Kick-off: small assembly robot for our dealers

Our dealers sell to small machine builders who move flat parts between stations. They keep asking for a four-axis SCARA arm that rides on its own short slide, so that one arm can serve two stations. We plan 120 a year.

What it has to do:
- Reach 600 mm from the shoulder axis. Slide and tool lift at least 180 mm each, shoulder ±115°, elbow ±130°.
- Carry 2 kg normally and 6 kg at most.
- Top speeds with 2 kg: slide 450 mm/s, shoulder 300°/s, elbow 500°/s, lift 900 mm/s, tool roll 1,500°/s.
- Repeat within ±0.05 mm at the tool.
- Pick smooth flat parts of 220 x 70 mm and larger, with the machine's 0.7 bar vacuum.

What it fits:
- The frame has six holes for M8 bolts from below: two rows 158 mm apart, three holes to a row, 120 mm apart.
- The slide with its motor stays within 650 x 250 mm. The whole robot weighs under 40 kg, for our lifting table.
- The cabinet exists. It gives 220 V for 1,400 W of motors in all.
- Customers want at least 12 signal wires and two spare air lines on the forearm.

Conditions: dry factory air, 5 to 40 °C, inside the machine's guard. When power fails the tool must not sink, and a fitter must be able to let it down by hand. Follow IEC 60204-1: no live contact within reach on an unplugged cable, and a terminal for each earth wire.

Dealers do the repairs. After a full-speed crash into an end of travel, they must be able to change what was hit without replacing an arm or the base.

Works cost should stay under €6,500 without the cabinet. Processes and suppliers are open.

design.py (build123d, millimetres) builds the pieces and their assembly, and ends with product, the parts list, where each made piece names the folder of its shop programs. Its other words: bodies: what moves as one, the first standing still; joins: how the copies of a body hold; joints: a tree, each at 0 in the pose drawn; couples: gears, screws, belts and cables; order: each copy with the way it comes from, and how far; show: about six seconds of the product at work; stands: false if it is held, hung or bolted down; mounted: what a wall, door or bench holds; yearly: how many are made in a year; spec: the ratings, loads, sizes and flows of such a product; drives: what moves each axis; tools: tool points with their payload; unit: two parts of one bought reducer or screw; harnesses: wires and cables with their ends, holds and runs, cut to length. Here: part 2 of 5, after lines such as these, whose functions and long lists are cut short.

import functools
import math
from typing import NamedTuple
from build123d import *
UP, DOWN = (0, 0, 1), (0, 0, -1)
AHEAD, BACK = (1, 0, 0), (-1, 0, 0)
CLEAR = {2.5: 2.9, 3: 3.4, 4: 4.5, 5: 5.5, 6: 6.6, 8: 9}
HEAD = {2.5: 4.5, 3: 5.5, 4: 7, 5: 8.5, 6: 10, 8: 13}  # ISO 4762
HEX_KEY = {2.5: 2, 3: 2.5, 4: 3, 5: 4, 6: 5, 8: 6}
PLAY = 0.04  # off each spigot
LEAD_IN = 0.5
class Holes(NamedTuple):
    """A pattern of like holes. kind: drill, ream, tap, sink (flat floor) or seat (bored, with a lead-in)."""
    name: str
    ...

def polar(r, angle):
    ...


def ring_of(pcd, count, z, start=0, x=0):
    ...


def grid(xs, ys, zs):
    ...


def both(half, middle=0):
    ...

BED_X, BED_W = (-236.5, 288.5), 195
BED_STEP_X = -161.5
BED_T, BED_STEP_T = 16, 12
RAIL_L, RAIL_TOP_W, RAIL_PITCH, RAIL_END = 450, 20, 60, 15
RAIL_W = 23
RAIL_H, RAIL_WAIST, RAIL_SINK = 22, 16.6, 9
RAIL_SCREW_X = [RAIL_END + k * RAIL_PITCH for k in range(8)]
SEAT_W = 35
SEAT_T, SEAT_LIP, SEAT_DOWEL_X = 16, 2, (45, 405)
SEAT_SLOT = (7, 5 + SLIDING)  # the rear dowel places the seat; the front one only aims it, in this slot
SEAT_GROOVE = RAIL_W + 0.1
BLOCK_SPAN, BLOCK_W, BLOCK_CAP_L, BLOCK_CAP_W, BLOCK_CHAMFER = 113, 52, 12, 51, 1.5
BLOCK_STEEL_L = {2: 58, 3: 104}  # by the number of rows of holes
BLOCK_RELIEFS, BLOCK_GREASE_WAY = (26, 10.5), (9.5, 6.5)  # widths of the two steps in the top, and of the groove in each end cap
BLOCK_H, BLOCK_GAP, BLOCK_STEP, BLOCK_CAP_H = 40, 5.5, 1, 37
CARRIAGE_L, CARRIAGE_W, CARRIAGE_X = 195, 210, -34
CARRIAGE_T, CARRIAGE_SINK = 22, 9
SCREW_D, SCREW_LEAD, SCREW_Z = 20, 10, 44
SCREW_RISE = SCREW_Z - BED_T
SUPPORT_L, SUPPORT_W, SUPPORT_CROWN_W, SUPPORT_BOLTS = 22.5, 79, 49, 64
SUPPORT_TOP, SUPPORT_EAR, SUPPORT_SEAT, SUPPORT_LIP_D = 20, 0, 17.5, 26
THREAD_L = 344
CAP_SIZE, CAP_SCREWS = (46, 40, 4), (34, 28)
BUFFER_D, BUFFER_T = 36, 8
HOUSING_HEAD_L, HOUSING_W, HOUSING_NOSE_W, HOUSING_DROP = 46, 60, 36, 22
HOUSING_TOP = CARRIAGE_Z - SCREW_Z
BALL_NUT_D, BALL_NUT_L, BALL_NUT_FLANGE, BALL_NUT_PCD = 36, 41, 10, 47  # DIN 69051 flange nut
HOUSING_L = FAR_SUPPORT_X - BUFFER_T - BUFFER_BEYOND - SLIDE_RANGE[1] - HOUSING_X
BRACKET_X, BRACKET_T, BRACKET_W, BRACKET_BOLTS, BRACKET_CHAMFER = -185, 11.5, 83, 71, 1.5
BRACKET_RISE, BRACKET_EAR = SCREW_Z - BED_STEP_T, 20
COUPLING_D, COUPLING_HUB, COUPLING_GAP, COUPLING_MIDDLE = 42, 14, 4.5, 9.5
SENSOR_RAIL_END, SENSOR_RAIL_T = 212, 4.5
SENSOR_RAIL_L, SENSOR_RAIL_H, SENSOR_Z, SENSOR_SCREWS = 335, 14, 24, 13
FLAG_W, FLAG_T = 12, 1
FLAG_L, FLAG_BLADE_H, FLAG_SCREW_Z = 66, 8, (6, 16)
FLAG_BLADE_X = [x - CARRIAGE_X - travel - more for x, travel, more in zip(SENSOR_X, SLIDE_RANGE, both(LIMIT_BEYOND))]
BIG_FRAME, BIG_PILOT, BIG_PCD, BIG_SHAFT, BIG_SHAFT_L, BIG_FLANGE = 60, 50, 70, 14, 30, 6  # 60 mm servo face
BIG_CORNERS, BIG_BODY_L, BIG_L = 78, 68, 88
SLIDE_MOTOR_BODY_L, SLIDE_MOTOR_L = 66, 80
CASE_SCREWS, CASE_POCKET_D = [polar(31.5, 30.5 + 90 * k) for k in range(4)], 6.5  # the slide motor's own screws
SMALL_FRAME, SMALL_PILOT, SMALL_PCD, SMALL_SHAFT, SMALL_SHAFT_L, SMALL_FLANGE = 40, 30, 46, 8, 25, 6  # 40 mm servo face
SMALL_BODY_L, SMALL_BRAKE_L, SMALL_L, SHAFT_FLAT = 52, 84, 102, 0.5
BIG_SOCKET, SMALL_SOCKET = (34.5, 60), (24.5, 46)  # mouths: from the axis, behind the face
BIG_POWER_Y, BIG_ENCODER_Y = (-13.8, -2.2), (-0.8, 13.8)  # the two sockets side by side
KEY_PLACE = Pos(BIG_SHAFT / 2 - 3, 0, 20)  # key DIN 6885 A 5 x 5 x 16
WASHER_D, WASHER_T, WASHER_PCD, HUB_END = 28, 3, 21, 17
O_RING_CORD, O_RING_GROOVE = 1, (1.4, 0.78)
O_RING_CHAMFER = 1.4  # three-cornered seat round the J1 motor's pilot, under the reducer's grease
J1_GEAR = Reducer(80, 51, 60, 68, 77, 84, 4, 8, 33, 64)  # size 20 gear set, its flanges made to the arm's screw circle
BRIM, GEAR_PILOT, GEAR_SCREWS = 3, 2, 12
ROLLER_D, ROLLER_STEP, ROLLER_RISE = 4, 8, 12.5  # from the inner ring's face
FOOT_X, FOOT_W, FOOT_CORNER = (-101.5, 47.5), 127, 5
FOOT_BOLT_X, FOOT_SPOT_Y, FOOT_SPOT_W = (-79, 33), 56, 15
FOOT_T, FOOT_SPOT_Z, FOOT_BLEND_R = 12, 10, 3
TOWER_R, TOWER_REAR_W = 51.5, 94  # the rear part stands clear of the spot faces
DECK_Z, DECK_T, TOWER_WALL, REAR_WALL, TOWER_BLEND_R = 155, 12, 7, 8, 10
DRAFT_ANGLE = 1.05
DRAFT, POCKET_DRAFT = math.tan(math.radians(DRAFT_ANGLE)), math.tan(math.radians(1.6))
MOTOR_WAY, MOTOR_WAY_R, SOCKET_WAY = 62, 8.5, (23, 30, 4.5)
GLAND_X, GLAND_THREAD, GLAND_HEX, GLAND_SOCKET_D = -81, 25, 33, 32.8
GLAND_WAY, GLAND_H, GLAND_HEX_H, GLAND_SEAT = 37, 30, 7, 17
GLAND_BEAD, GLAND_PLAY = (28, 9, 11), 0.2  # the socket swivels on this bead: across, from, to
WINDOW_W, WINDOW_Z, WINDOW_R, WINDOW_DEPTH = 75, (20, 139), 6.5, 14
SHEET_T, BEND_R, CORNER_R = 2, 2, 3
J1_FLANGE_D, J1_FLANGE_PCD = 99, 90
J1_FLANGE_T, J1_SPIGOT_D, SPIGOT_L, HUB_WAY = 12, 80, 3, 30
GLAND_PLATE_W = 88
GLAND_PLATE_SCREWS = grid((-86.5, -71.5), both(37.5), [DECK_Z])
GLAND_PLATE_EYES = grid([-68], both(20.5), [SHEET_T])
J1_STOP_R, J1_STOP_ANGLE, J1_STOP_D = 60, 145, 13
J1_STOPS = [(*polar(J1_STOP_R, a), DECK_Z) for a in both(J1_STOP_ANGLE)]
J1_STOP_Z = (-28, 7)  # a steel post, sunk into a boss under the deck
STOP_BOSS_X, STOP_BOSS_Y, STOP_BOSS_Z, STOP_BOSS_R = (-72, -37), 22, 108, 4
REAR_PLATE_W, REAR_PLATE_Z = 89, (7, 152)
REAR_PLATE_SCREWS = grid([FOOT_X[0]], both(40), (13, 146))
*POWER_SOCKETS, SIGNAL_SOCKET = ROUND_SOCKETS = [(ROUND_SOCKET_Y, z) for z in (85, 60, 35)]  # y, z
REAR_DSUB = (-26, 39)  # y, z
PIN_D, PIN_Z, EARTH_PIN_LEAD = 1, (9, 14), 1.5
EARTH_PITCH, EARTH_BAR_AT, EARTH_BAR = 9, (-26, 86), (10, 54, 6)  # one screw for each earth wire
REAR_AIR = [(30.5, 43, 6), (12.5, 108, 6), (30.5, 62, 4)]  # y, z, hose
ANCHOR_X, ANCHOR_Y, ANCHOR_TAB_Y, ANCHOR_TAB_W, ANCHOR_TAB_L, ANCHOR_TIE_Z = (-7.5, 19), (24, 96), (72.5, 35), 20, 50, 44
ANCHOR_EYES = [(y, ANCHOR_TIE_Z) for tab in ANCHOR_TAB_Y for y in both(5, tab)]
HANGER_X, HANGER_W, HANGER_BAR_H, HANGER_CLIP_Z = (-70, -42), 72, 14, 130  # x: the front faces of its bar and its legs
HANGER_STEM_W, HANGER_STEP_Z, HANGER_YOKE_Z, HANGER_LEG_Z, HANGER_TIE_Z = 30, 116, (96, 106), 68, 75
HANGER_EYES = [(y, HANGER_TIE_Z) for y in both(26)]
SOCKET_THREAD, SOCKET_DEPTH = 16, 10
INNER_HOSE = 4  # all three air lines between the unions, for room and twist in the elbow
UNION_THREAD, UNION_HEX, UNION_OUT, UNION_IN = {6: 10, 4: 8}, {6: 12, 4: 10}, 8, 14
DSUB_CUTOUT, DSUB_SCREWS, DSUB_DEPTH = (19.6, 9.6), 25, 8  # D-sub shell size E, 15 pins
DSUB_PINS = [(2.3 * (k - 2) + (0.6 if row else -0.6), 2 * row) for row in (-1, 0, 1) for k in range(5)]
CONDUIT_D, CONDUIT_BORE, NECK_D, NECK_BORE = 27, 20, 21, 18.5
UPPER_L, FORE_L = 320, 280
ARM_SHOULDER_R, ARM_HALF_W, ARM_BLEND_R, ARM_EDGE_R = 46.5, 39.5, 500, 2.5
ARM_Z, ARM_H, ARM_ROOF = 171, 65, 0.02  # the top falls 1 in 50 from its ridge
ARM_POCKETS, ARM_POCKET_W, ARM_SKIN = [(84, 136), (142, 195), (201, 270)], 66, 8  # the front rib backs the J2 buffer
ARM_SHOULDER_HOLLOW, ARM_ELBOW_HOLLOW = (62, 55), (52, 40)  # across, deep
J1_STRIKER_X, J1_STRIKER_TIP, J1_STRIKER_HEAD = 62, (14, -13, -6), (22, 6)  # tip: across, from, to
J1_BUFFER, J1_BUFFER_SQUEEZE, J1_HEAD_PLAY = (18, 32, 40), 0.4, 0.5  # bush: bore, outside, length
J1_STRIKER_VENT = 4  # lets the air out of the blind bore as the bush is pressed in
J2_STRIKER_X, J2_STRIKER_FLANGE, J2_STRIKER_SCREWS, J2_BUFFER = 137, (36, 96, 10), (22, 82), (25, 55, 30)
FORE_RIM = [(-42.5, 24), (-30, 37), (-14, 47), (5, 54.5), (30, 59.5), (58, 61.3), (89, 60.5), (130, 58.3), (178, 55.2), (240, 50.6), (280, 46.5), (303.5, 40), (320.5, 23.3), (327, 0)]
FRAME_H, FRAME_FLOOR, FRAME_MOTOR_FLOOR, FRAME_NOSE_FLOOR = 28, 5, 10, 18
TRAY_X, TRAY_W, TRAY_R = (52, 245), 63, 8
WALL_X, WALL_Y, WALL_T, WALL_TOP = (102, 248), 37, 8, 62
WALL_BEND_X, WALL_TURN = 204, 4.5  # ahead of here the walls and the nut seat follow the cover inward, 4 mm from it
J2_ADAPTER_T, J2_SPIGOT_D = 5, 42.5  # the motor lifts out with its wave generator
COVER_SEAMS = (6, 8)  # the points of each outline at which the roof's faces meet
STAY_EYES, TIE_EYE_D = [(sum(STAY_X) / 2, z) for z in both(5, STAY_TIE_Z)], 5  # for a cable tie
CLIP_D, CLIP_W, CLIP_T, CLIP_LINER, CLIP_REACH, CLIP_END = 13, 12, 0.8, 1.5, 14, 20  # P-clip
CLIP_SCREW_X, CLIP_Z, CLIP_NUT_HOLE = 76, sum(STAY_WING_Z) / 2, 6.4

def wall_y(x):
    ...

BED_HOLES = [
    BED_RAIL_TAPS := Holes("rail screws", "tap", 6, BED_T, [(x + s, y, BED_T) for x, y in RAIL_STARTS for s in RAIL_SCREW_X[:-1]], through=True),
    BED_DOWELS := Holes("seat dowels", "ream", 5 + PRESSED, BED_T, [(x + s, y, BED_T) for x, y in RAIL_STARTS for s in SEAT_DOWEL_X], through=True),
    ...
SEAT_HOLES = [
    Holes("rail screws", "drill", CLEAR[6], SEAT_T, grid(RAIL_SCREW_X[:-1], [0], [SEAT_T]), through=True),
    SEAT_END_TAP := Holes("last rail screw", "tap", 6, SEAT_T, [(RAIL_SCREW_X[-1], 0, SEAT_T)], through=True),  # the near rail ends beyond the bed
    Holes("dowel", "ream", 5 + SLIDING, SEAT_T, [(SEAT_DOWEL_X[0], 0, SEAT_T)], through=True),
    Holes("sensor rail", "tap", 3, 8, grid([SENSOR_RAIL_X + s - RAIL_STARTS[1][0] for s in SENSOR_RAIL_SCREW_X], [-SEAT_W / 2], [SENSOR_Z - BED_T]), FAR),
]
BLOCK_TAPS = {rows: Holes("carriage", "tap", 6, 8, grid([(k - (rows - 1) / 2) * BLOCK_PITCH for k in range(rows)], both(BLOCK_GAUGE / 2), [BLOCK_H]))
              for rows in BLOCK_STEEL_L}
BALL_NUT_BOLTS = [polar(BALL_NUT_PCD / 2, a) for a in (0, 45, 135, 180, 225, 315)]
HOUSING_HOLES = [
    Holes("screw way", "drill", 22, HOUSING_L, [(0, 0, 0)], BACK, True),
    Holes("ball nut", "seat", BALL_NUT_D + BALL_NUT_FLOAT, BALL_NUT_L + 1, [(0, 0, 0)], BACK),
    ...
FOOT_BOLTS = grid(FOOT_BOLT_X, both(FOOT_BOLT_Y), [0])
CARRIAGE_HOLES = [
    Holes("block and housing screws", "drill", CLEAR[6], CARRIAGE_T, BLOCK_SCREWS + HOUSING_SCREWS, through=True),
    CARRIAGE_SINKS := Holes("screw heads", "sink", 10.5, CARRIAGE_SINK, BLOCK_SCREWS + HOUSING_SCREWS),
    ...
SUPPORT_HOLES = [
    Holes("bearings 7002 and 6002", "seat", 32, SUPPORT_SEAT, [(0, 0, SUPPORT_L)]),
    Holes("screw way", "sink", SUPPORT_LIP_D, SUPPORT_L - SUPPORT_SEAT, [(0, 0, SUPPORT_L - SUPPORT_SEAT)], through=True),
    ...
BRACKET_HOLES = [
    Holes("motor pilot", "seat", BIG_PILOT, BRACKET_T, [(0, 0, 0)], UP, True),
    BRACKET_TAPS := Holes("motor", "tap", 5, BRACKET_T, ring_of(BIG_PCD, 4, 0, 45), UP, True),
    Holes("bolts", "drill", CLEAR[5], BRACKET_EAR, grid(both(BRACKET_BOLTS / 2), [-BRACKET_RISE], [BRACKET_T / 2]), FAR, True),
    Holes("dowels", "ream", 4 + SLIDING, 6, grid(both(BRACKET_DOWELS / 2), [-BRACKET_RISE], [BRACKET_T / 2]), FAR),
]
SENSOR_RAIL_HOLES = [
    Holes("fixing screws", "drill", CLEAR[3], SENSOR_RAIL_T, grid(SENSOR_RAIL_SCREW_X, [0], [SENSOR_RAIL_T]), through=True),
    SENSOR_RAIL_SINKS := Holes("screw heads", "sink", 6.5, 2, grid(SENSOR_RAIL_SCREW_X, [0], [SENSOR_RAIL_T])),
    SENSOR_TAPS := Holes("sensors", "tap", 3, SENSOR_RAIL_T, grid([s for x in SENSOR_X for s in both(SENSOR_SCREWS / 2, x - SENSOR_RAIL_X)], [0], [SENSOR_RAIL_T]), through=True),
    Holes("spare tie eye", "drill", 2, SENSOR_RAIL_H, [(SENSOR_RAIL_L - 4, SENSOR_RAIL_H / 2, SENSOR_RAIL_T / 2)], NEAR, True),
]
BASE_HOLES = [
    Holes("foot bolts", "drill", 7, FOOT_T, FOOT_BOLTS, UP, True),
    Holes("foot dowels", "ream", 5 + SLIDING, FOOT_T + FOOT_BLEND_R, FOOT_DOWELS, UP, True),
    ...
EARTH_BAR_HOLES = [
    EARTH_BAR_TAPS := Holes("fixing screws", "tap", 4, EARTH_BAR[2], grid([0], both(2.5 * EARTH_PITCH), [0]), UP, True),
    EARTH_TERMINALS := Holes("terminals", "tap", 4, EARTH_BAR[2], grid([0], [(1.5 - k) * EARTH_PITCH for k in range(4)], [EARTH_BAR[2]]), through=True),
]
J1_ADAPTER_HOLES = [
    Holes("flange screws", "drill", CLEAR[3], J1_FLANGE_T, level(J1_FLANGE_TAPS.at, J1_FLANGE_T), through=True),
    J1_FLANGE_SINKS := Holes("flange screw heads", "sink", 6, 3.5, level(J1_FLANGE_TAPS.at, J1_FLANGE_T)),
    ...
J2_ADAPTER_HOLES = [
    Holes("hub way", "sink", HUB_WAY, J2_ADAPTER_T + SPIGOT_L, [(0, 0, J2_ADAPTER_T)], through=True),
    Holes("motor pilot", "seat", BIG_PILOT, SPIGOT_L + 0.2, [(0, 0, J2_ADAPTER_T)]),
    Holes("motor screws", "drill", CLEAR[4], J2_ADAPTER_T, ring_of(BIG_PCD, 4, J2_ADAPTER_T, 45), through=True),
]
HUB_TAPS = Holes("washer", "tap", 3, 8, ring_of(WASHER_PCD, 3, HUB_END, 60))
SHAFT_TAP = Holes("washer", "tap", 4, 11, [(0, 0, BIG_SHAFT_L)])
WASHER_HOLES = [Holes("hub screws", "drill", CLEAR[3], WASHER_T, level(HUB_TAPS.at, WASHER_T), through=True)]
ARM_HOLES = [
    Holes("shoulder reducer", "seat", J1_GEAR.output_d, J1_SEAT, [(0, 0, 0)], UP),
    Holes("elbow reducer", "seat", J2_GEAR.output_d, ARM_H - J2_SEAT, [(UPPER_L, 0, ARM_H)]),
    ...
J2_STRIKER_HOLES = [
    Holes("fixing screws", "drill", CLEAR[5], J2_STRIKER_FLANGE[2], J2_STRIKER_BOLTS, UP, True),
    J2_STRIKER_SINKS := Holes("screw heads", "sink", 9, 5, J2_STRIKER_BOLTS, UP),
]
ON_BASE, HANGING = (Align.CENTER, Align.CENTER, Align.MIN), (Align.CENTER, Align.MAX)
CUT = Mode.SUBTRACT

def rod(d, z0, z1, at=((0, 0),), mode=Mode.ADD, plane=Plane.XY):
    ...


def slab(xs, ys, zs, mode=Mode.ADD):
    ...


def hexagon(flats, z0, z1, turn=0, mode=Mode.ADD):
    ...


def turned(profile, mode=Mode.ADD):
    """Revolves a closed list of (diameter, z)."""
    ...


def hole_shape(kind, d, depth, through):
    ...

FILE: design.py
def drill(*patterns):
    for holes in patterns:
        shape = hole_shape(holes.kind, holes.d, holes.depth, holes.through)
        with Locations(*[Plane(p, z_dir=holes.way).location for p in holes.at]):
            add(shape, mode=CUT)


def tapered(xs, ys, zs, r, grow, edge_r=0):
    """A rounded block that grows by the slope on each side from the first z to the second; edge_r rounds its small end."""
    with BuildPart() as block:
        for z, more in zip(zs, (0, grow * abs(zs[1] - zs[0]))):
            with BuildSketch(Plane.XY.offset(z)):
                with Locations((sum(xs) / 2, sum(ys) / 2)):
                    RectangleRounded(abs(xs[1] - xs[0]) + 2 * more, abs(ys[1] - ys[0]) + 2 * more, r + more)
        loft(ruled=True)
        if edge_r:
            fillet(block.edges().filter_by_position(Axis.Z, *both(0.01, zs[grow < 0])), edge_r)
    return block.part


def bent_strip(corners, plane):
    """The section of a sheet whose middle runs through the corners."""
    with BuildSketch(plane) as section:
        with BuildLine():
            FilletPolyline(*corners, radius=BEND_R + SHEET_T / 2)
        trace(line_width=SHEET_T)
    return section.sketch


# ================================================================ standard parts
@functools.cache
def make_cap_screw(d, length):
    with BuildPart() as screw:
        turned([(0, -length), (d, -length), (d, 0), (HEAD[d], 0), (HEAD[d], 0.9 * d), (0.9 * HEAD[d], d), (0, d)])
        hexagon(HEX_KEY[d], 0.45 * d, d, mode=CUT)
    return screw.part


@functools.cache
def make_button_screw(d, length):
    with BuildPart() as screw:
        turned([(0, -length), (d, -length), (d, 0), (1.9 * d, 0), (1.9 * d, 0.1 * d), (1.5 * d, 0.36 * d), (0.9 * d, 0.55 * d), (0, 0.55 * d)])
        hexagon(0.63 * d, 0.2 * d, d, mode=CUT)
    return screw.part


@functools.cache
def make_pan_screw(length):
    with BuildPart() as screw:
        turned([(0, -length), (3, -length), (3, 0), (5.6, 0), (5.6, 1.1), (4.7, 1.9), (3.2, 2.4), (0, 2.4)])
        slab(both(1.6), both(0.35), (1, 3), CUT)
        slab(both(0.35), both(1.6), (1, 3), CUT)
    return screw.part


@functools.cache
def make_set_screw(d, length):
    with BuildPart() as screw:
        turned([(0, -length), (d - 1, -length), (d, 0.5 - length), (d, 0), (0, 0)])
        hexagon(d / 2, -2, 0, mode=CUT)
    return screw.part


@functools.cache
def make_dowel(d, length):
    with BuildPart() as pin:
        rod(d, 0, length)
        chamfer(pin.edges().filter_by(GeomType.CIRCLE), d / 10)
    return pin.part


@functools.cache
def make_spacer(bore, outside, length):
    with BuildPart() as sleeve:
        rod(outside, 0, length)
        rod(bore, 0, length, mode=CUT)
    return sleeve.part


@functools.cache
def make_inner_ring(bore, outside, width):
    with BuildPart() as ring:
        rod(bore + 0.32 * (outside - bore), 0, width)
        rod(bore + 0.42 * (outside - bore), 0.3 * width, 0.7 * width)  # the row of balls
        rod(bore, 0, width, mode=CUT)
    return ring.part


@functools.cache
def make_outer_ring(bore, outside, width, flange=None):
    with BuildPart() as ring:
        rod(outside, 0, width)
        if flange:
            rod(flange[0], 0, flange[1])
        rod(bore + 0.32 * (outside - bore) + 0.1, 0, width, mode=CUT)
        rod(bore + 0.42 * (outside - bore) + 0.1, 0.3 * width - 0.02, 0.7 * width + 0.02, mode=CUT)
        for z in (0, width - 0.3):  # the seals lie below the faces
            rod(outside - 0.3 * (outside - bore), z, z + 0.3, mode=CUT)
    return ring.part


def make_circlip(clip):
    """DIN 471, seated in its groove; the gap is on +x."""
    inner, across = clip.groove / 2, (clip.gap + clip.lug_w) / 2
    with BuildPart() as ring:
        with BuildSketch():
            with Locations((-0.2 * clip.back, 0)):
                Circle(inner + 0.8 * clip.back)
            Rectangle(clip.groove, clip.gap + 2 * clip.lug_w, align=(Align.MIN, Align.CENTER))
            Circle(inner + clip.lug, mode=Mode.INTERSECT)
            Circle(inner, mode=CUT)
            Rectangle(clip.groove, clip.gap, align=(Align.MIN, Align.CENTER), mode=CUT)
        extrude(amount=clip.thick)
        rod(clip.eye, 0, clip.thick, grid([math.sqrt((inner + clip.lug / 2) ** 2 - across ** 2)], both(across), [0]), CUT)
    return ring.part


def make_nut(d, flats, height):
    with BuildPart() as nut:
        hexagon(flats, 0, height, 30)
        rod(d, 0, height, mode=CUT)
    return nut.part


@functools.cache
def make_nylon_nut(d, flats, body, height):
    with BuildPart() as nut:
        add(make_nut(d, flats, body))
        turned([(d, body), (0.94 * flats, body), (0.8 * flats, height), (d, height)])
    return nut.part


@functools.cache
def make_clinch_nut(d, shank, outside, height):
    with BuildPart() as nut:
        turned([(d, -0.9), (shank, -0.9), (shank, 0), (outside, 0), (outside, height), (d, height)])
    return nut.part


@functools.cache
def make_key(width, length):
    """DIN 6885 A, lying along z with its underside on x = 0."""
    with BuildPart() as key:
        with BuildSketch(Plane.YZ):
            SlotOverall(length, width, rotation=90)
        extrude(amount=width)
    return key.part


def make_o_ring(bore):
    with BuildPart() as ring:
        Torus((bore + O_RING_CORD) / 2, O_RING_CORD / 2)
    return ring.part


@functools.cache
def make_post(length):
    with BuildPart() as post:
        hexagon(5.5, 0, length)
        rod(3, -6, 0)
        rod(3, length - 7, length, mode=CUT)
    return post.part


# ================================================================ slide
def make_bed():
    with BuildPart() as bed:
        slab(BED_X, both(BED_W / 2), (0, BED_T))
        slab((BED_X[0], BED_STEP_X), both(BED_W / 2), (BED_STEP_T, BED_T), CUT)
        drill(*BED_HOLES)
    return bed.part


def seat_slot():
    with BuildSketch() as slot:
        with Locations((SEAT_DOWEL_X[1], 0)):
            SlotOverall(*SEAT_SLOT)
    return slot.sketch


@functools.cache
def make_rail_seat():
    with BuildPart() as seat:
        slab((0, RAIL_L), both(SEAT_W / 2), (0, SEAT_T + SEAT_LIP))
        slab((0, RAIL_L), both(SEAT_GROOVE / 2), (SEAT_T, SEAT_T + SEAT_LIP), CUT)
        extrude(seat_slot(), SEAT_T, mode=CUT)
        drill(*SEAT_HOLES)
    return seat.part


def rail_section(play):
    w, n, t = RAIL_W / 2 + play, RAIL_WAIST / 2 + play, RAIL_TOP_W / 2 + play
    half = [(w, 0), (w, 8), (n, 11.5), (n, 14), (w, 17), (w, RAIL_H - 1.5), (t, RAIL_H + play)]
    with BuildSketch(Plane.YZ) as section:
        Polygon(*half, *[(-y, z) for y, z in half[::-1]], align=None)
    return section.sketch


@functools.cache
def make_rail():
    with BuildPart() as rail:
        extrude(rail_section(0), RAIL_L)
        with Locations(*grid(RAIL_SCREW_X, [0], [RAIL_H])):
            CounterBoreHole(3.5, 5.5, RAIL_SINK)
    return rail.part


@functools.cache
def make_guide_block(rows):
    """A steel body between two end caps."""
    steel, length = BLOCK_STEEL_L[rows], BLOCK_STEEL_L[rows] + 2 * BLOCK_CAP_L
    mouth, floor = BLOCK_GREASE_WAY
    with BuildPart() as block:
        with BuildSketch(Plane.YZ) as cap:
            with Locations((0, BLOCK_CAP_H)):
                Rectangle(BLOCK_CAP_W, BLOCK_CAP_H - BLOCK_GAP, align=HANGING)
                chamfer(cap.vertices().group_by(Axis.Y)[-1], BLOCK_CHAMFER)
                Trapezoid(mouth, (mouth - floor) / 2, 45, rotation=180, align=(Align.CENTER, Align.MIN), mode=CUT)
        extrude(amount=length / 2, both=True)
        with BuildSketch(Plane.YZ) as body:
            with Locations((0, BLOCK_H)):
                Rectangle(BLOCK_W, BLOCK_H - BLOCK_GAP, align=HANGING)
                chamfer(body.vertices().group_by(Axis.Y)[-1], BLOCK_CHAMFER)
            for steps, width in enumerate(BLOCK_RELIEFS):
                with Locations((0, BLOCK_H - steps * BLOCK_STEP)):
                    Trapezoid(width + BLOCK_STEP, BLOCK_STEP, 45, rotation=180, align=(Align.CENTER, Align.MIN), mode=CUT)
        extrude(amount=steel / 2, both=True)
        extrude(rail_section(0.1), length, both=True, mode=CUT)
        drill(BLOCK_TAPS[rows])
    return block.part


def make_carriage():
    with BuildPart() as carriage:
        Box(CARRIAGE_L, CARRIAGE_W, CARRIAGE_T, align=ON_BASE)
        drill(*CARRIAGE_HOLES)
    return carriage.part


@functools.cache
def make_screw_support():
    with BuildPart() as support:
        slab(both(SUPPORT_W / 2), (-SCREW_RISE, SUPPORT_EAR), (0, SUPPORT_L))
        slab(both(SUPPORT_CROWN_W / 2), (SUPPORT_EAR, SUPPORT_TOP), (0, SUPPORT_L))
        drill(*SUPPORT_HOLES)
    return support.part


def make_bearing_cap():
    with BuildPart() as cap:
        with BuildSketch():
            RectangleRounded(*CAP_SIZE[:2], 3)
            Circle(SUPPORT_LIP_D / 2 + 1, mode=CUT)
        extrude(amount=CAP_SIZE[2])
        rod(CLEAR[4], 0, CAP_SIZE[2], CAP_TAPS.at, CUT)
    return cap.part


def make_motor_bracket():
    with BuildPart() as bracket:
        slab(both(BRACKET_W / 2), (-BRACKET_RISE, BRACKET_EAR - BRACKET_RISE), (0, BRACKET_T))
        chamfer(bracket.edges().filter_by(Axis.Z).group_by(Axis.Y)[-1], BRACKET_CHAMFER)
        slab(both(BIG_FRAME / 2), (-BRACKET_RISE, BIG_FRAME / 2), (0, BRACKET_T))
        chamfer(bracket.edges().filter_by(Axis.Z).group_by(Axis.Y)[-1], BRACKET_CHAMFER)
        drill(*BRACKET_HOLES)
    return bracket.part


def make_nut_housing():
    with BuildPart() as housing:
        slab((-HOUSING_HEAD_L, 0), both(HOUSING_W / 2), (-HOUSING_DROP, HOUSING_TOP))
        slab((-HOUSING_L, 0), both(HOUSING_NOSE_W / 2), (-HOUSING_DROP, HOUSING_TOP))  # the nose meets the far buffer
        fillet([e for e in housing.edges().filter_by(Axis.Z).group_by(Axis.X)[1] if abs(e.center().Y) < HOUSING_W / 2 - 1], 10.5)
        drill(*HOUSING_HOLES)
    return housing.part


def ball_track(d, lead, turns, ball):
    """A right-hand ball track, one lead at a time, as solids stacked from z = 0."""
    with BuildPart() as groove:
        with BuildLine():
            path = Helix(lead, lead, d / 2 + 0.2 * ball)
        with BuildSketch(Plane.XZ):
            with Locations((d / 2 + 0.2 * ball, 0)):
                Circle(ball / 2)
        sweep(path=path, is_frenet=True)
    with BuildPart() as one_lead:
        rod(d, 0, lead)
        for k in (-1, 0, 1):
            add(Location((0, 0, k * lead), (0, 0, 100)) * groove.part, mode=CUT)
    return [Pos(0, 0, k * lead) * one_lead.part.solid() for k in range(turns)]


def make_ball_screw():
    """z = 0 at the shoulder of the fixed bearings."""
    with BuildPart() as screw:
        turned([(0, -50), (11, -50), (12, -49.5), (12, -33), (15, -33), (15, 0), (0, 0)])
        add(ball_track(SCREW_D, SCREW_LEAD, THREAD_L // SCREW_LEAD, 4))
        end = [(0, -4), (SCREW_D, -4), (SCREW_D, 0), (15, 0), (15, 9), (14.3, 9), (14.3, 10.1), (15, 10.1), (15, 12.5), (14, 13), (0, 13)]
        turned([(d, THREAD_L + z) for d, z in end])
    return screw.part


def make_ball_nut():
    with BuildPart() as nut:
        with BuildSketch():
            Circle(29)
            Rectangle(60, 2 * HOUSING_DROP, mode=Mode.INTERSECT)
        extrude(amount=BALL_NUT_FLANGE)
        rod(BALL_NUT_D - PLAY, -BALL_NUT_L, 0)
        rod(SCREW_D + 0.1, -BALL_NUT_L, BALL_NUT_FLANGE, mode=CUT)
        rod(CLEAR[6], 0, BALL_NUT_FLANGE, BALL_NUT_BOLTS, CUT)
    return nut.part


def make_slide_buffer(thick):
    with BuildPart() as buffer:
        turned([(22, -thick), (BUFFER_D, -thick), (BUFFER_D, 0), (SUPPORT_LIP_D - 0.1, 0), (SUPPORT_LIP_D - 0.1, 3), (22, 3)])
    return buffer.part


def make_coupling():
    length = 2 * (COUPLING_HUB + COUPLING_GAP) + COUPLING_MIDDLE
    with BuildPart() as hub:
        rod(COUPLING_D, 0, COUPLING_HUB)
        slab(both(0.4), (0, COUPLING_D), (0, 9.5), CUT)
        slab((-9, COUPLING_D), (4, COUPLING_D), (9, 9.8), CUT)
        rod(7, -COUPLING_D, -9, [(15.5, 4.5)], CUT, Plane.XZ)
        rod(5.5, -12, -9, [(15.5, 4.5)], plane=Plane.XZ)  # head of the clamp screw
        rod(2.8, -12, -10, [(15.5, 4.5)], CUT, Plane.XZ)
        rod(COUPLING_D - 9, *both(0.6, COUPLING_HUB + COUPLING_GAP / 2))  # disc pack and its bolts
        rod(6, COUPLING_HUB, COUPLING_HUB + COUPLING_GAP, ring_of(27, 4, 0))
    with BuildPart() as coupling:
        add(hub.part)
        rod(COUPLING_D, *both(COUPLING_MIDDLE / 2, length / 2))
        add(Location((0, 0, length), (0, 180, 0)) * hub.part)
        rod(BIG_SHAFT, 0, COUPLING_HUB, mode=CUT)
        rod(18, COUPLING_HUB, length - COUPLING_HUB, mode=CUT)
        rod(12, 0, length, mode=CUT)
    return coupling.part


def make_sensor_rail():
    with BuildPart() as rail:
        slab((0, SENSOR_RAIL_L), both(SENSOR_RAIL_H / 2), (0, SENSOR_RAIL_T))
        drill(*SENSOR_RAIL_HOLES)
    return rail.part


@functools.cache
def make_slot_sensor():
    with BuildPart() as sensor:
        with BuildSketch():
            SlotOverall(19.5, 6.5)
        extrude(amount=1.5)
        slab(both(2.5), (-6, 11), (0, 10))
        slab(both(2.5), (2, 11), (2.5, 6.8), CUT)
        rod(3.2, 0, 1.5, grid(both(SENSOR_SCREWS / 2), [0], [0]), CUT)
    return sensor.part


def make_flag():
    (left, right), (rear, front), foot = both(FLAG_W / 2), FLAG_BLADE_X, CARRIAGE_T - FLAG_L
    neck = foot + FLAG_BLADE_H
    with BuildPart() as flag:
        with BuildSketch() as outline:
            Polygon((left, CARRIAGE_T), (left, neck), (rear, neck), (rear, foot), (front, foot), (front, neck), (right, neck), (right, CARRIAGE_T), align=None)
            fillet(outline.vertices(), 0.5)
        extrude(amount=FLAG_T)
        rod(CLEAR[3], 0, FLAG_T, [(0, z) for z in FLAG_SCREW_Z], CUT)
    return flag.part


# ================================================================ servo motors (face on z = 0, shaft up)
def motor_flange(frame, corners):
    with BuildSketch() as flange:
        Rectangle(frame, frame)
        Circle(corners / 2, mode=Mode.INTERSECT)
    return flange.sketch


def fluted_section(frame, pcd, flute):
    """A square case whose corners are fluted for the screws."""
    with BuildSketch() as section:
        Rectangle(frame, frame)
        with PolarLocations(pcd / 2 + 10 * math.sqrt(2), 4, 45, rotate=False):
            RectangleRounded(flute + 20, flute + 20, flute / 2, mode=CUT)
    return section.sketch


def octagon_section():
    with BuildSketch() as section:
        RegularPolygon(BIG_FRAME / 2, 8, major_radius=False, rotation=22.5)
    return section.sketch


def case_screws(end, floor):
    """Pockets in one end of the slide motor, open to its sides, with a screw's head on each floor."""
    rod(CASE_POCKET_D, *sorted((end, floor)), CASE_SCREWS, CUT)
    with PolarLocations(0, len(CASE_SCREWS)):
        slab((CASE_SCREWS[0][0], BIG_FRAME), both(CASE_POCKET_D / 2, CASE_SCREWS[0][1]), (end, floor), CUT)
    rod(HEAD[3], *sorted((floor, floor + math.copysign(2, end - floor))), CASE_SCREWS)


def make_slide_motor():
    with BuildPart() as case:
        extrude(Pos(0, 0, -BIG_FLANGE) * fluted_section(BIG_FRAME, BIG_PCD, 11), BIG_FLANGE - SLIDE_MOTOR_BODY_L)
        chamfer([e for e in case.edges().filter_by(Axis.Z) if max(abs(e.center().X), abs(e.center().Y)) > BIG_FRAME / 2 - 0.1], 1.2)
        extrude(motor_flange(BIG_FRAME, 81), -BIG_FLANGE)
        rod(BIG_PILOT - PLAY, 0, SPIGOT_L)
        rod(CLEAR[5], -BIG_FLANGE, 0, BRACKET_TAPS.at, CUT)
        case_screws(0, -4.5)
        for z in (-BIG_FLANGE - 0.4, -60.5):  # seams of the end shields
            with BuildSketch(Plane.XY.offset(z)):
                Rectangle(BIG_FRAME + 1, BIG_FRAME + 1)
                Rectangle(BIG_FRAME - 1, BIG_FRAME - 1, mode=CUT)
            extrude(amount=0.4, mode=CUT)
        rod(BIG_SHAFT + 0.1, -SLIDE_MOTOR_BODY_L, SPIGOT_L, mode=CUT)
        rod(33, -57, -13, mode=CUT)
    return case.part


def make_slide_encoder():
    with BuildPart() as cap:
        extrude(Pos(0, 0, -SLIDE_MOTOR_L) * fluted_section(BIG_FRAME, BIG_PCD, 11), SLIDE_MOTOR_L - SLIDE_MOTOR_BODY_L)
        chamfer(cap.edges().filter_by(Plane.XY), 0.6)
        case_screws(-SLIDE_MOTOR_L, 9.5 - SLIDE_MOTOR_L)
        rod(36, 3 - SLIDE_MOTOR_L, -SLIDE_MOTOR_BODY_L, mode=CUT)
    return cap.part


def make_power_plug():
    """Angled connector on the slide motor; the cabinet's cable comes in along x."""
    with BuildPart() as plug:
        add(tapered(both(8.5), both(10), (0, 3), 2, 0))
        add(tapered(both(7.5), both(7), (3, 14.5), 3, -0.04))
        add(tapered((-3, 5), both(4), (17, 14.5), 0.5, 0.7))
        rod(9, 5, 10, [(0, 9.5)], plane=Plane.YZ)
        rod(2.6, 3, 4.2, grid(both(6.3), both(8.4), [0]))
        slab(both(2.5, 1), both(2.5), (16, 17), CUT)
    return plug.part


def make_plug_nut():
    with BuildPart() as nut:
        rod(12.5, 0, 4.5)
        rod(0.8, 0, 4.5, ring_of(12.5, 20, 0, 9), CUT)  # knurl
        hexagon(11, 4.5, 8)
        rod(6.5, 5, 8, mode=CUT)
    return nut.part

def make_encoder_plug():
    with BuildPart() as plug:
        add(tapered(both(5.5), both(8), (0, 3), 4, 0))
        add(tapered(both(4.5), both(5.5), (3, 14), 2, -0.05, 1))
        slab(both(2.5), both(2.5), (13.5, 14), CUT)
        rod(2.2, 3, 4.2, grid([0], both(6.7), [0]))
        rod(9.5, 3, 10, [(0, 8.5)], plane=Plane.YZ)
        rod(6, 7, 10, [(0, 8.5)], CUT, Plane.YZ)
    return plug.part


@functools.cache
def make_big_motor():
    r, mouth = BIG_SOCKET
    with BuildPart() as case:
        extrude(octagon_section(), -BIG_BODY_L)
        extrude(motor_flange(BIG_FRAME, BIG_CORNERS), -BIG_FLANGE)
        rod(BIG_PILOT - PLAY, 0, SPIGOT_L)
        rod(CLEAR[4], -BIG_FLANGE, 0, J1_MOTOR_TAPS.at, CUT)
        for ys in (BIG_POWER_Y, BIG_ENCODER_Y):
            slab((BIG_FRAME / 2, r + 4.5), ys, (-mouth, 12 - mouth))
        rod(BIG_SHAFT + 0.1, -BIG_BODY_L, SPIGOT_L, mode=CUT)
        rod(33, -57, -13, mode=CUT)
    return case.part


@functools.cache
def make_big_encoder():
    with BuildPart() as cap:
        extrude(Pos(0, 0, -BIG_L) * octagon_section(), BIG_L - BIG_BODY_L)
        chamfer(cap.edges().group_by(Axis.Z)[0], 2)
        rod(36, 3 - BIG_L, -BIG_BODY_L, mode=CUT)
    return cap.part


@functools.cache
def make_big_rotor(keyed):
    with BuildPart() as rotor:
        rod(BIG_SHAFT, -74, BIG_SHAFT_L)
        chamfer(rotor.edges().sort_by(Axis.Z)[-1], LEAD_IN)
        rod(32, -56, -14)  # magnets
        rod(30, -74, -72)  # code disc
        if keyed:
            add(KEY_PLACE * make_key(5, 16), mode=CUT)
            drill(SHAFT_TAP)
    return rotor.part


@functools.cache
def make_small_motor():
    r, mouth = SMALL_SOCKET
    with BuildPart() as case:
        extrude(fluted_section(SMALL_FRAME, SMALL_PCD, 8), -SMALL_BODY_L)
        extrude(motor_flange(SMALL_FRAME, 54), -SMALL_FLANGE)
        rod(SMALL_PILOT - PLAY, 0, 2.5)
        rod(CLEAR[4], -SMALL_FLANGE, 0, ring_of(SMALL_PCD, 2, 0, -45), CUT)
        for side, width in ((-1, 12), (1, 18)):  # power socket, and one for encoder and brake
            slab(both(width / 2), (side * SMALL_FRAME / 2, side * (r + 4.5)), (-mouth, 12 - mouth))
        rod(SMALL_SHAFT + 0.1, -SMALL_BODY_L, 2.5, mode=CUT)
        rod(21, -45, -11, mode=CUT)
    return case.part


@functools.cache
def make_small_brake():
    with BuildPart() as brake:
        extrude(Pos(0, 0, -SMALL_BRAKE_L) * fluted_section(SMALL_FRAME, SMALL_PCD, 8), SMALL_BRAKE_L - SMALL_BODY_L)
        rod(SMALL_SHAFT + 0.1, -SMALL_BRAKE_L, -SMALL_BODY_L, mode=CUT)
        rod(31, -62.2, -58.8, mode=CUT)
    return brake.part


@functools.cache
def make_small_encoder():
    with BuildPart() as cap:
        extrude(Pos(0, 0, -SMALL_L) * fluted_section(SMALL_FRAME, SMALL_PCD, 8), SMALL_L - SMALL_BRAKE_L)
        rod(30, 3 - SMALL_L, -SMALL_BRAKE_L, mode=CUT)
    return cap.part


@functools.cache
def make_small_rotor():
    with BuildPart() as rotor:
        rod(SMALL_SHAFT, -92, SMALL_SHAFT_L)
        chamfer(rotor.edges().sort_by(Axis.Z)[-1], 0.4)
        rod(20, -44, -12)  # magnets
        rod(30, -62, -59)  # brake disc
        rod(25, -92, -90)  # code disc
        slab((SMALL_SHAFT / 2 - SHAFT_FLAT, SMALL_SHAFT), both(SMALL_SHAFT), (4, SMALL_SHAFT_L), CUT)
    return rotor.part


# ================================================================ strain wave reducers
def seal_bores(gear):
    """O-rings in the faces of the circular spline and the flexspline's brim."""
    return gear.cup + 2, gear.fixed_d


def seal_groove(bore, z):
    middle, (width, depth) = bore + O_RING_CORD, O_RING_GROOVE
    turned([(middle - width, z), (middle + width, z), (middle + width, z + depth), (middle - width, z + depth)], CUT)


def fixed_taps(gear):
    return Holes("fixed side", "tap", 3, 6, ring_of(gear.fixed_pcd, GEAR_SCREWS, gear.spline_h), UP)


def output_taps(gear):
    return Holes("output", "tap", gear.output_screw, 10, ring_of(gear.output_pcd, GEAR_SCREWS, gear.height - BRIM))


def make_circular_spline(gear):
    with BuildPart() as spline:
        add(make_spacer(gear.cup + 0.1, gear.fixed_d - PLAY, gear.spline_h))
        chamfer(spline.edges().group_by(Axis.Z)[0].sort_by(SortBy.RADIUS)[-1], 0.3)
        rod(CLEAR[3], 0, gear.spline_h, fixed_taps(gear).at, CUT)
        seal_groove(seal_bores(gear)[0], 0)
    return spline.part


def raceway(gear, play=0):
    """The inner ring's outside, bottom to top: its threaded step, and the V in which the rollers run."""
    step, z, v, d = gear.spline_h + ROLLER_STEP + play, gear.spline_h + ROLLER_RISE, ROLLER_D / math.sqrt(2), gear.roller_pcd + play
    return [(gear.fixed_d - PLAY + play, step), (d, step), (d, z - v), (d - 2 * v, z), (d, z + v)]


def make_roller_inner(gear):
    top = gear.height - BRIM - 1
    with BuildPart() as ring:
        turned([(gear.cup + 2, gear.spline_h), (gear.fixed_d - PLAY, gear.spline_h), *raceway(gear), (gear.roller_pcd, top), (gear.cup + 2, top)])
        drill(fixed_taps(gear))
    return ring.part


def make_roller_outer(gear):
    inside, low, top = raceway(gear, 0.1), gear.spline_h + 2, gear.height - BRIM
    with BuildPart() as ring:
        turned([(inside[0][0], low), *inside, (inside[-1][0], top), (gear.output_d - PLAY, top), (gear.output_d - PLAY, low)])
        drill(output_taps(gear))
    return ring.part


def make_flexspline(gear):
    h, hollow, rim = gear.height, gear.fixed_d - 2, gear.output_d - PLAY
    with BuildPart() as hat:
        turned([(gear.cup - 1.2, 0.5), (gear.cup, 0.5), (gear.cup, h - 1.8), (hollow, h - 1.8), (hollow, h - BRIM), (rim, h - BRIM),
                (rim, h - 0.3), (rim - 0.6, h), (hollow, h), (hollow, h - 1), (gear.cup - 1.2, h - 1)])
        rod(CLEAR[gear.output_screw], h - BRIM, h, output_taps(gear).at, CUT)
        seal_groove(seal_bores(gear)[1], h - O_RING_GROOVE[1])
    return hat.part


def make_wave_generator(gear):
    rim = gear.cup - 1.3
    with BuildPart() as cam:
        turned([(BIG_SHAFT + 1, -2), (WASHER_D, -2), (WASHER_D, 1), (rim, 1), (rim, gear.spline_h), (WASHER_D, gear.spline_h),
                (WASHER_D, HUB_END), (BIG_SHAFT + 0.02, HUB_END), (BIG_SHAFT + 0.02, -1.5)])
        slab((0, BIG_SHAFT / 2 + 2.3), both(2.51), (-2, HUB_END), CUT)  # keyway DIN 6885
        drill(HUB_TAPS)
    return cam.part


@functools.cache
def make_retaining_washer():
    with BuildPart() as washer:
        add(make_spacer(CLEAR[4], WASHER_D, WASHER_T))
        drill(*WASHER_HOLES)
    return washer.part


J1_ADAPTER_OUTSIDE = [(J1_SPIGOT_D - PLAY - 1, -SPIGOT_L), (J1_SPIGOT_D - PLAY, LEAD_IN - SPIGOT_L), (J1_SPIGOT_D - PLAY, 0), (J1_FLANGE_D, 0),
                      (J1_FLANGE_D, J1_FLANGE_T - LEAD_IN), (J1_FLANGE_D - 1, J1_FLANGE_T)]
J1_ADAPTER_INSIDE = [(BIG_PILOT + 2 * O_RING_CHAMFER, -SPIGOT_L), (BIG_PILOT, O_RING_CHAMFER - SPIGOT_L), (BIG_PILOT, 0.5), (HUB_WAY, 0.5), (HUB_WAY, J1_FLANGE_T - GEAR_PILOT),
                     (J1_GEAR.fixed_d, J1_FLANGE_T - GEAR_PILOT), (J1_GEAR.fixed_d, J1_FLANGE_T - LEAD_IN), (J1_GEAR.fixed_d + 1, J1_FLANGE_T)]


def make_j1_adapter():
    with BuildPart() as adapter:
        turned(J1_ADAPTER_OUTSIDE + J1_ADAPTER_INSIDE[::-1])
        drill(*J1_ADAPTER_HOLES)
    return adapter.part


def make_j2_adapter():
    with BuildPart() as adapter:
        extrude(motor_flange(BIG_FRAME, BIG_CORNERS), J2_ADAPTER_T)
        rod(J2_SPIGOT_D - PLAY, -SPIGOT_L, 0)
        chamfer(adapter.edges().sort_by(Axis.Z)[0], LEAD_IN)
        drill(*J2_ADAPTER_HOLES)
    return adapter.part


# ================================================================ base
def tower_section(inset, rear):
    with BuildSketch() as section:
        with Locations(Rot(0, 0, 180)):
            Circle(TOWER_R - inset)
        Rectangle(-rear, TOWER_REAR_W - 2 * inset, align=(Align.MAX, Align.CENTER))
        fillet(section.vertices().group_by(Axis.X)[1], TOWER_BLEND_R + inset)
    return section.sketch


def foot_section(grow, rear):
    front, w = FOOT_X[1] + grow, FOOT_W / 2 + grow
    half = [(rear, -w), (front - FOOT_CORNER, -w), (front, FOOT_CORNER - w)]
    with BuildSketch() as section:
        Polygon(*half, *[(x, -y) for x, y in half[::-1]], align=None)
    return section.sketch


def base_room(below=0):
    """The hollow of the base, open at the bottom; a boss hangs under the deck at each J1 stop."""
    with BuildPart() as room:
        with BuildSketch(Plane.XY.offset(-below)) as section:
            add(tower_section(TOWER_WALL - DRAFT * (FOOT_T + below), FOOT_X[0] + REAR_WALL - 2 - DRAFT * below))
            fillet(section.vertices().group_by(Axis.X)[0], 7.5 + DRAFT * below)
        extrude(amount=DECK_Z - DECK_T + below, taper=DRAFT_ANGLE)
        fillet(room.edges().group_by(Axis.Z)[-1], 3)
        for side in both(1):
            add(tapered(STOP_BOSS_X, (side * STOP_BOSS_Y, side * TOWER_R), (STOP_BOSS_Z, DECK_Z), STOP_BOSS_R, DRAFT, 3), mode=CUT)
            fillet(room.edges(Select.NEW), 2.5)
    return room.part


def base_outside(stock=0):
    """The casting's skin; stock lies on the underside, the deck and the rear face."""
    def rear(z):
        return FOOT_X[0] - (stock + DRAFT * (DECK_Z - z) if stock else 0)
    with BuildPart() as skin:
        extrude(Pos(0, 0, -stock) * tower_section(-DRAFT * (FOOT_T + stock), 2 * FOOT_X[0]), DECK_Z + 2 * stock, taper=DRAFT_ANGLE)
        loft([Pos(0, 0, z) * foot_section(-0.1 * z, 2 * FOOT_X[0]) for z in (-stock, FOOT_T)], ruled=True)
        split(bisect_by=Plane((rear(0), 0, 0), z_dir=(DECK_Z, 0, rear(0) - rear(DECK_Z))))
        ledge = skin.edges().filter_by_position(Axis.Z, *both(0.01, FOOT_T))
        fillet([e for e in ledge if e.center().X < FOOT_BOLT_X[1] and abs(e.center().Y) < TOWER_R + 1], FOOT_BLEND_R)
    return skin.part


def deck_way():
    """The motor drops through here, its sockets to the rear."""
    with BuildSketch() as way:
        RectangleRounded(MOTOR_WAY, MOTOR_WAY, MOTOR_WAY_R)
        with Locations((-30, 0)):
            RectangleRounded(*SOCKET_WAY)
    return way.sketch


def rear_window():
    with BuildSketch(Plane.YZ.offset(FOOT_X[0])) as window:
        with Locations((0, sum(WINDOW_Z) / 2)):
            RectangleRounded(WINDOW_W, WINDOW_Z[1] - WINDOW_Z[0], WINDOW_R)
    return window.sketch


def hanger_bar(play=0):
    with BuildSketch() as bar:
        with Locations((0, HANGER_CLIP_Z)):
            SlotOverall(HANGER_W + play, HANGER_BAR_H + play)
    return bar.sketch


def make_base():
    with BuildPart() as base:
        add(base_outside())
        add(base_room(), mode=CUT)
        with BuildSketch(Plane.XY.offset(DECK_Z)):
            add(deck_way())
            with Locations((GLAND_X, 0)):
                Circle(GLAND_WAY / 2)
        extrude(amount=-DECK_T - 4, mode=CUT)
        extrude(rear_window(), WINDOW_DEPTH, mode=CUT)
        with BuildSketch(Plane.XY.offset(FOOT_SPOT_Z)):  # spot faces, open to the side
            with Locations(*[(x, math.copysign(FOOT_SPOT_Y + 10, y)) for x, y, _ in FOOT_BOLTS]):
                SlotCenterToCenter(20, FOOT_SPOT_W, rotation=90)
        extrude(amount=FOOT_T + FOOT_BLEND_R - FOOT_SPOT_Z, mode=CUT)
        extrude(Plane.YZ.offset(HANGER_X[0]) * hanger_bar(2), 4, BACK, mode=CUT)  # seat of the harness bracket
        drill(*BASE_HOLES)
    return base.part


def make_gland_plate():
    with BuildPart() as plate:
        with BuildSketch() as outline:
            with Locations((FOOT_X[0], 0)):
                Rectangle(72, GLAND_PLATE_W, align=(Align.MIN, Align.CENTER))
            Circle(J1_FLANGE_D / 2 + 1, mode=CUT)
            fillet(outline.vertices(), 1.5)
        extrude(amount=SHEET_T)
        for d, at in ((GLAND_THREAD + 0.3, [(GLAND_X, 0)]), (CLEAR[2.5], GLAND_PLATE_SCREWS), (J1_STOP_D + 0.5, J1_STOPS), (4, GLAND_PLATE_EYES)):
            rod(d, 0, SHEET_T, at, CUT)
    return plate.part


def dsub_cutout():
    with BuildSketch() as cutout:
        RectangleRounded(*DSUB_CUTOUT, 2)
        with GridLocations(DSUB_SCREWS, 0, 2, 1):
            Circle(1.5)
    return cutout.sketch


def make_connector_plate():
    """Seen from inside the base: x is the robot's y, y its z."""
    with BuildPart() as plate:
        with BuildSketch():
            with Locations((0, sum(REAR_PLATE_Z) / 2)):
                RectangleRounded(REAR_PLATE_W, REAR_PLATE_Z[1] - REAR_PLATE_Z[0], 3)
            with Locations(REAR_DSUB):
                add(dsub_cutout(), rotation=90, mode=CUT)
        extrude(amount=SHEET_T)
        rod(CLEAR[4], 0, SHEET_T, [p[1:] for p in REAR_PLATE_SCREWS], CUT)
        rod(SOCKET_THREAD + 0.3, 0, SHEET_T, ROUND_SOCKETS, CUT)
        for y, z, hose in REAR_AIR:
            rod(UNION_THREAD[hose] + 0.3, 0, SHEET_T, [(y, z)], CUT)
        rod(CLEAR[4], 0, SHEET_T, [(EARTH_BAR_AT[0], EARTH_BAR_AT[1] + y) for _, y, _ in EARTH_BAR_TAPS.at], CUT)
    return plate.part


def make_tie_bracket():
    """It lies on the connector plate's inner face, z = 0."""
    tab, root = ANCHOR_X[0], ANCHOR_X[0] + SHEET_T / 2 + BEND_R
    with BuildPart() as bracket:
        slab((root, ANCHOR_X[1]), ANCHOR_Y, (0, SHEET_T))
        fillet(bracket.edges().filter_by(Axis.Z).group_by(Axis.X)[-1], CORNER_R)
        for y in ANCHOR_TAB_Y:
            extrude(bent_strip([(root + 1, SHEET_T / 2), (tab, SHEET_T / 2), (tab, ANCHOR_TAB_L)], Plane.XZ.offset(-y)), ANCHOR_TAB_W / 2, both=True)
        fillet(bracket.edges().filter_by(Axis.X).group_by(Axis.Z)[-1], CORNER_R)
        rod(TIE_EYE_D, *both(SHEET_T, tab), ANCHOR_EYES, CUT, Plane.YZ)
        rod(SOCKET_THREAD + 0.3, 0, SHEET_T, ROUND_SOCKETS, CUT)
    return bracket.part


def hanger_legs():
    """Seen from the rear window; the J1 motor's plugs are reached between them."""
    with BuildSketch() as legs:
        with Locations((0, HANGER_LEG_Z)):
            Rectangle(HANGER_W, HANGER_YOKE_Z[1] - HANGER_LEG_Z, align=(Align.CENTER, Align.MIN))
            Rectangle(HANGER_STEM_W, HANGER_YOKE_Z[0] - HANGER_LEG_Z, align=(Align.CENTER, Align.MIN), mode=CUT)
        fillet(legs.vertices(), CORNER_R)
        with Locations(*HANGER_EYES):
            Circle(TIE_EYE_D / 2, mode=CUT)
    return legs.sketch


def make_harness_bracket():
    rear, front = (x - SHEET_T / 2 for x in HANGER_X)
    stem = [(rear, HANGER_CLIP_Z), (rear, HANGER_STEP_Z), (front, HANGER_STEP_Z), (front, HANGER_YOKE_Z[1])]
    with BuildPart() as bracket:
        extrude(bent_strip(stem, Plane.XZ), HANGER_STEM_W / 2, both=True)
        for x, face in zip(HANGER_X, (hanger_bar(), hanger_legs())):
            extrude(Plane.YZ.offset(x) * face, SHEET_T, BACK)
        for d, at in ((CLEAR[4], [p[1:] for p in HANGER_TAPS.at]), (CLIP_NUT_HOLE, [(-CLIP_REACH, HANGER_CLIP_Z)])):
            rod(d, *both(SHEET_T, rear), at, CUT, Plane.YZ)
    return bracket.part


def make_earth_bar():
    with BuildPart() as bar:
        Box(*EARTH_BAR, align=ON_BASE)
        drill(*EARTH_BAR_HOLES)
    return bar.part


# Panel parts stand on the sheet's outer face, z = 0; their nuts are pieces of their own.
def gland_spigot(play=0):
    """From the hexagon up: the neck and the bead on which the socket turns."""
    neck, (bead, low, high) = GLAND_THREAD + play, GLAND_BEAD
    return [(neck, GLAND_HEX_H), (neck, low - play / 2), (bead + play, low - play / 2), (bead + play, high + play / 2), (0, high + play / 2)]


def make_gland():
    with BuildPart() as gland:
        hexagon(GLAND_HEX, 0, GLAND_HEX_H, 30)
        turned([(0, -10), (GLAND_THREAD, -10), *gland_spigot()])
        rod(CONDUIT_BORE, -10, GLAND_H, mode=CUT)
    return gland.part


def make_gland_socket():
    """The half of the swivel gland that turns with the conduit."""
    with BuildPart() as socket:
        turned([*gland_spigot(GLAND_PLAY), (0, GLAND_H), (CONDUIT_D + 3, GLAND_H), (GLAND_SOCKET_D, GLAND_H - 3), (GLAND_SOCKET_D, GLAND_HEX_H)])
        rod(CONDUIT_BORE, 0, GLAND_H, mode=CUT)
        rod(CONDUIT_D, GLAND_H - GLAND_SEAT, GLAND_H, mode=CUT)
        slab((-19.5, -15), both(7.5), (12, 20))  # latch of the conduit
    return socket.part


def make_round_socket(pins, key):
    with BuildPart() as socket:
        hexagon(18, 0, 3.5)
        hexagon(18, 3.9, 11)
        turned([(0, -SOCKET_DEPTH), (SOCKET_THREAD, -SOCKET_DEPTH), (SOCKET_THREAD, 11), (15, 11), (15, 14), (12, 17), (10.5, 17), (10.5, 9), (0, 9)])
        rod(1.4, 9, 15, [polar(5.2, key)])
        rod(PIN_D, *PIN_Z, pins)
        rod(PIN_D, PIN_Z[1], PIN_Z[1] + EARTH_PIN_LEAD)  # the middle pin makes contact first
    return socket.part


@functools.cache
def make_air_union(hose):
    d = UNION_THREAD[hose]
    with BuildPart() as union:
        hexagon(UNION_HEX[hose], 0, 3)
        turned([(0, -UNION_IN), (d, -UNION_IN), (d, UNION_OUT - 2.5), (d - 2.5, UNION_OUT - 2), (d - 2.5, UNION_OUT - 1), (d - 1, UNION_OUT - 1), (d - 1, UNION_OUT), (0, UNION_OUT)])
        rod(INNER_HOSE - 1.5, -UNION_IN, UNION_OUT, mode=CUT)
        rod(hose, -2, UNION_OUT, mode=CUT)
    return union.part


DSUB_TAPS = Holes("jack screws", "tap", 2.5, 3, grid(both(DSUB_SCREWS / 2), [0], [-SHEET_T]), through=True)


@functools.cache
def make_dsub():
    with BuildPart() as socket:
        add(tapered(both(15.4), both(6.2), (-SHEET_T - 3, -SHEET_T), 1, 0))
        with BuildSketch(Plane.XY.offset(-DSUB_DEPTH)) as shell:
            Trapezoid(19, 9, 80)
            fillet(shell.vertices(), 2)
        extrude(amount=DSUB_DEPTH + 4)
        rod(1, 1, 4, DSUB_PINS, CUT)
        drill(DSUB_TAPS)
    return socket.part


@functools.cache
def make_jack_screw():
    with BuildPart() as screw:
        hexagon(4, 0, 4, 30)
        rod(2.5, -5, 0)
        rod(2.5, 1, 4, mode=CUT)
    return screw.part


# ================================================================ upper arm
def arm_section(inset):
    r, w, blend = ARM_SHOULDER_R - inset, ARM_HALF_W - inset, ARM_BLEND_R + inset
    waist = math.sqrt((r + blend) ** 2 - (w + blend) ** 2)
    x, y = waist * r / (r + blend), (w + blend) * r / (r + blend)
    with BuildSketch() as section:
        with BuildLine():
            ThreePointArc((x, y), (-r, 0), (x, -y))
            RadiusArc((x, -y), (waist, -w), blend)
            Line((waist, -w), (UPPER_L, -w))
            ThreePointArc((UPPER_L, -w), (UPPER_L + w, 0), (UPPER_L, w))
            Line((UPPER_L, w), (waist, w))
            RadiusArc((waist, w), (x, y), blend)
        make_face()
    return section.sketch


def arm_outside(stock=0):
    with BuildPart() as skin:
        loft([Pos(0, 0, z) * arm_section(DRAFT * z) for z in (-stock, ARM_H + 1)], ruled=True)
        for slope in both(ARM_ROOF):
            split(bisect_by=Plane((0, 0, ARM_H), z_dir=(0, slope, -1)))
        roof = skin.faces().sort_by(Axis.Z)[-2:]
        fillet([e for e in roof.edges() if abs(e.center().Y) > 1], ARM_EDGE_R)
    return skin.part


def arm_hollows(below=0):
    """Cast pockets in the underside, with two ribs between them."""
    with BuildPart() as hollows:
        for xs in ARM_POCKETS:
            more = POCKET_DRAFT * below
            add(tapered((xs[0] - more, xs[1] + more), both(ARM_POCKET_W / 2 + more), (-below, ARM_H - ARM_SKIN), 8 + more, -POCKET_DRAFT, 3))
        for x, (d, depth) in ((0, ARM_SHOULDER_HOLLOW), (UPPER_L, ARM_ELBOW_HOLLOW)):
            with Locations((x, 0, -below)):
                Cone(d / 2 + POCKET_DRAFT * below, d / 2 - POCKET_DRAFT * depth, depth + below, align=ON_BASE)
            fillet(hollows.edges(Select.LAST).sort_by(Axis.Z)[-1], 3)
    return hollows.part


def make_upper_arm():
    with BuildPart() as arm:
        add(arm_outside())
        add(arm_hollows(), mode=CUT)
        drill(*ARM_HOLES)
    return arm.part


def j1_striker_outside():
    """From the tip to the head, which rests on the buffer bush."""
    (tip, low, cone), (head, thick) = J1_STRIKER_TIP, J1_STRIKER_HEAD
    shank, neck = J1_BUFFER[0] + J1_BUFFER_SQUEEZE, J1_BUFFER[2]
    return [(tip - 2 * LEAD_IN, low), (tip, low + LEAD_IN), (tip, cone), (shank, 0), (shank, neck), (head, neck), (head, neck + thick - 1), (head - 2, neck + thick)]


def make_j1_striker():
    outside = j1_striker_outside()
    with BuildPart() as striker:
        turned([(J1_STRIKER_VENT, outside[0][1]), *outside, (J1_STRIKER_VENT, outside[-1][1])])
    return striker.part


@functools.cache
def make_j1_stop():
    with BuildPart() as post:
        rod(J1_STOP_D - PLAY, *J1_STOP_Z)
        chamfer(post.edges().sort_by(Axis.Z)[0], LEAD_IN)
        rod(CLEAR[5], *J1_STOP_Z, mode=CUT)
    return post.part


def make_j2_striker():
    """Its flange spans the frame's tray from rim to rim; z = 0 on the frame's underside."""
    thick = J2_STRIKER_FLANGE[2]
    with BuildPart() as striker:
        with BuildSketch():
            RectangleRounded(*J2_STRIKER_FLANGE[:2], CORNER_R)
        extrude(amount=-thick)
        rod(J2_BUFFER[0] - PLAY, -thick - J2_BUFFER[2], -thick)
        chamfer(striker.edges().sort_by(Axis.Z)[0], LEAD_IN)
        drill(*J2_STRIKER_HOLES)
    return striker.part


# ================================================================ forearm
def mirrored(half):
    return [*half, *[(p[0], -p[1], *p[2:]) for p in half[::-1] if p[1]]]


def moved_in(points, inset):
    """The points of one of the forearm's outlines, moved inward."""
    curve = Edge.make_spline([Vector(p) for p in mirrored(points)])
    ways = [curve.tangent_at(Vector(p)) for p in points]
    inner = [(x + way.Y * inset, y and y - way.X * inset) for (x, y), way in zip(points, ways)]
    return [(points[0][0] + 0.8 * inset, points[0][1] - 0.55 * inset), *inner[1:]]


def belt_line(points, heights):
    """A closed line round the forearm through one half's points, flat across the rear."""
    heights = heights if isinstance(heights, list) else [heights] * len(points)
    spots = [Vector(p) for p in mirrored([(*p, z) for p, z in zip(points, heights)])]
    curve, last = Edge.make_spline(spots), len(spots) - 1
    ends = [0, *COVER_SEAMS, *[last - k for k in COVER_SEAMS[::-1]], last]
    edges = [Edge.make_spline(spots[a:b + 1], [curve.tangent_at(spots[a]), curve.tangent_at(spots[b])]) for a, b in zip(ends, ends[1:])]
    return Wire([*edges, Edge.make_line(spots[-1], spots[0])])


def wall_section(side, z):
    """One of the two walls that carry the J3 motor, the countershaft and the nut seat, at a height."""
    grow = DRAFT * (WALL_TOP - z)
    xs = WALL_X[0] - grow, WALL_BEND_X, WALL_X[1] + grow
    inner, outer = ([(x, side * (y + off)) for x, y in zip(xs, (WALL_Y, WALL_Y, wall_y(WALL_X[1])))] for off in both(WALL_T / 2 + grow))
    with BuildSketch(Plane.XY.offset(z)) as section:
        Polygon(*[*inner, *outer[::-1]][::side], align=None)
        fillet([v for v in section.vertices() if abs(v.X - WALL_BEND_X) > 1], 3 + grow)
    return section.sketch


def frame_casting(stock=0):
    """The forearm frame before its seats and holes are cut; stock lies on the underside, the rim and the walls."""
    top = FRAME_H + stock
    with BuildPart() as frame:
        add(Solid.make_loft([belt_line(moved_in(FORE_RIM, POCKET_DRAFT * z), z) for z in (-stock, top)], ruled=True))
        add(tapered(TRAY_X, both(TRAY_W / 2), (FRAME_FLOOR, top), TRAY_R, POCKET_DRAFT, 3), mode=CUT)
        add(tapered((TRAY_X[1] - 45, FORE_L + TRAY_W / 2), both(TRAY_W / 2), (FRAME_NOSE_FLOOR, top), TRAY_W / 2 - 1, POCKET_DRAFT, 2), mode=CUT)
        add(tapered(both(25), both(25), (FRAME_MOTOR_FLOOR + stock, top), TRAY_R, POCKET_DRAFT, 3), mode=CUT)
        for side in both(1):
            loft([wall_section(side, z) for z in (FRAME_FLOOR - 1, WALL_TOP + stock)], ruled=True)
    return frame.part
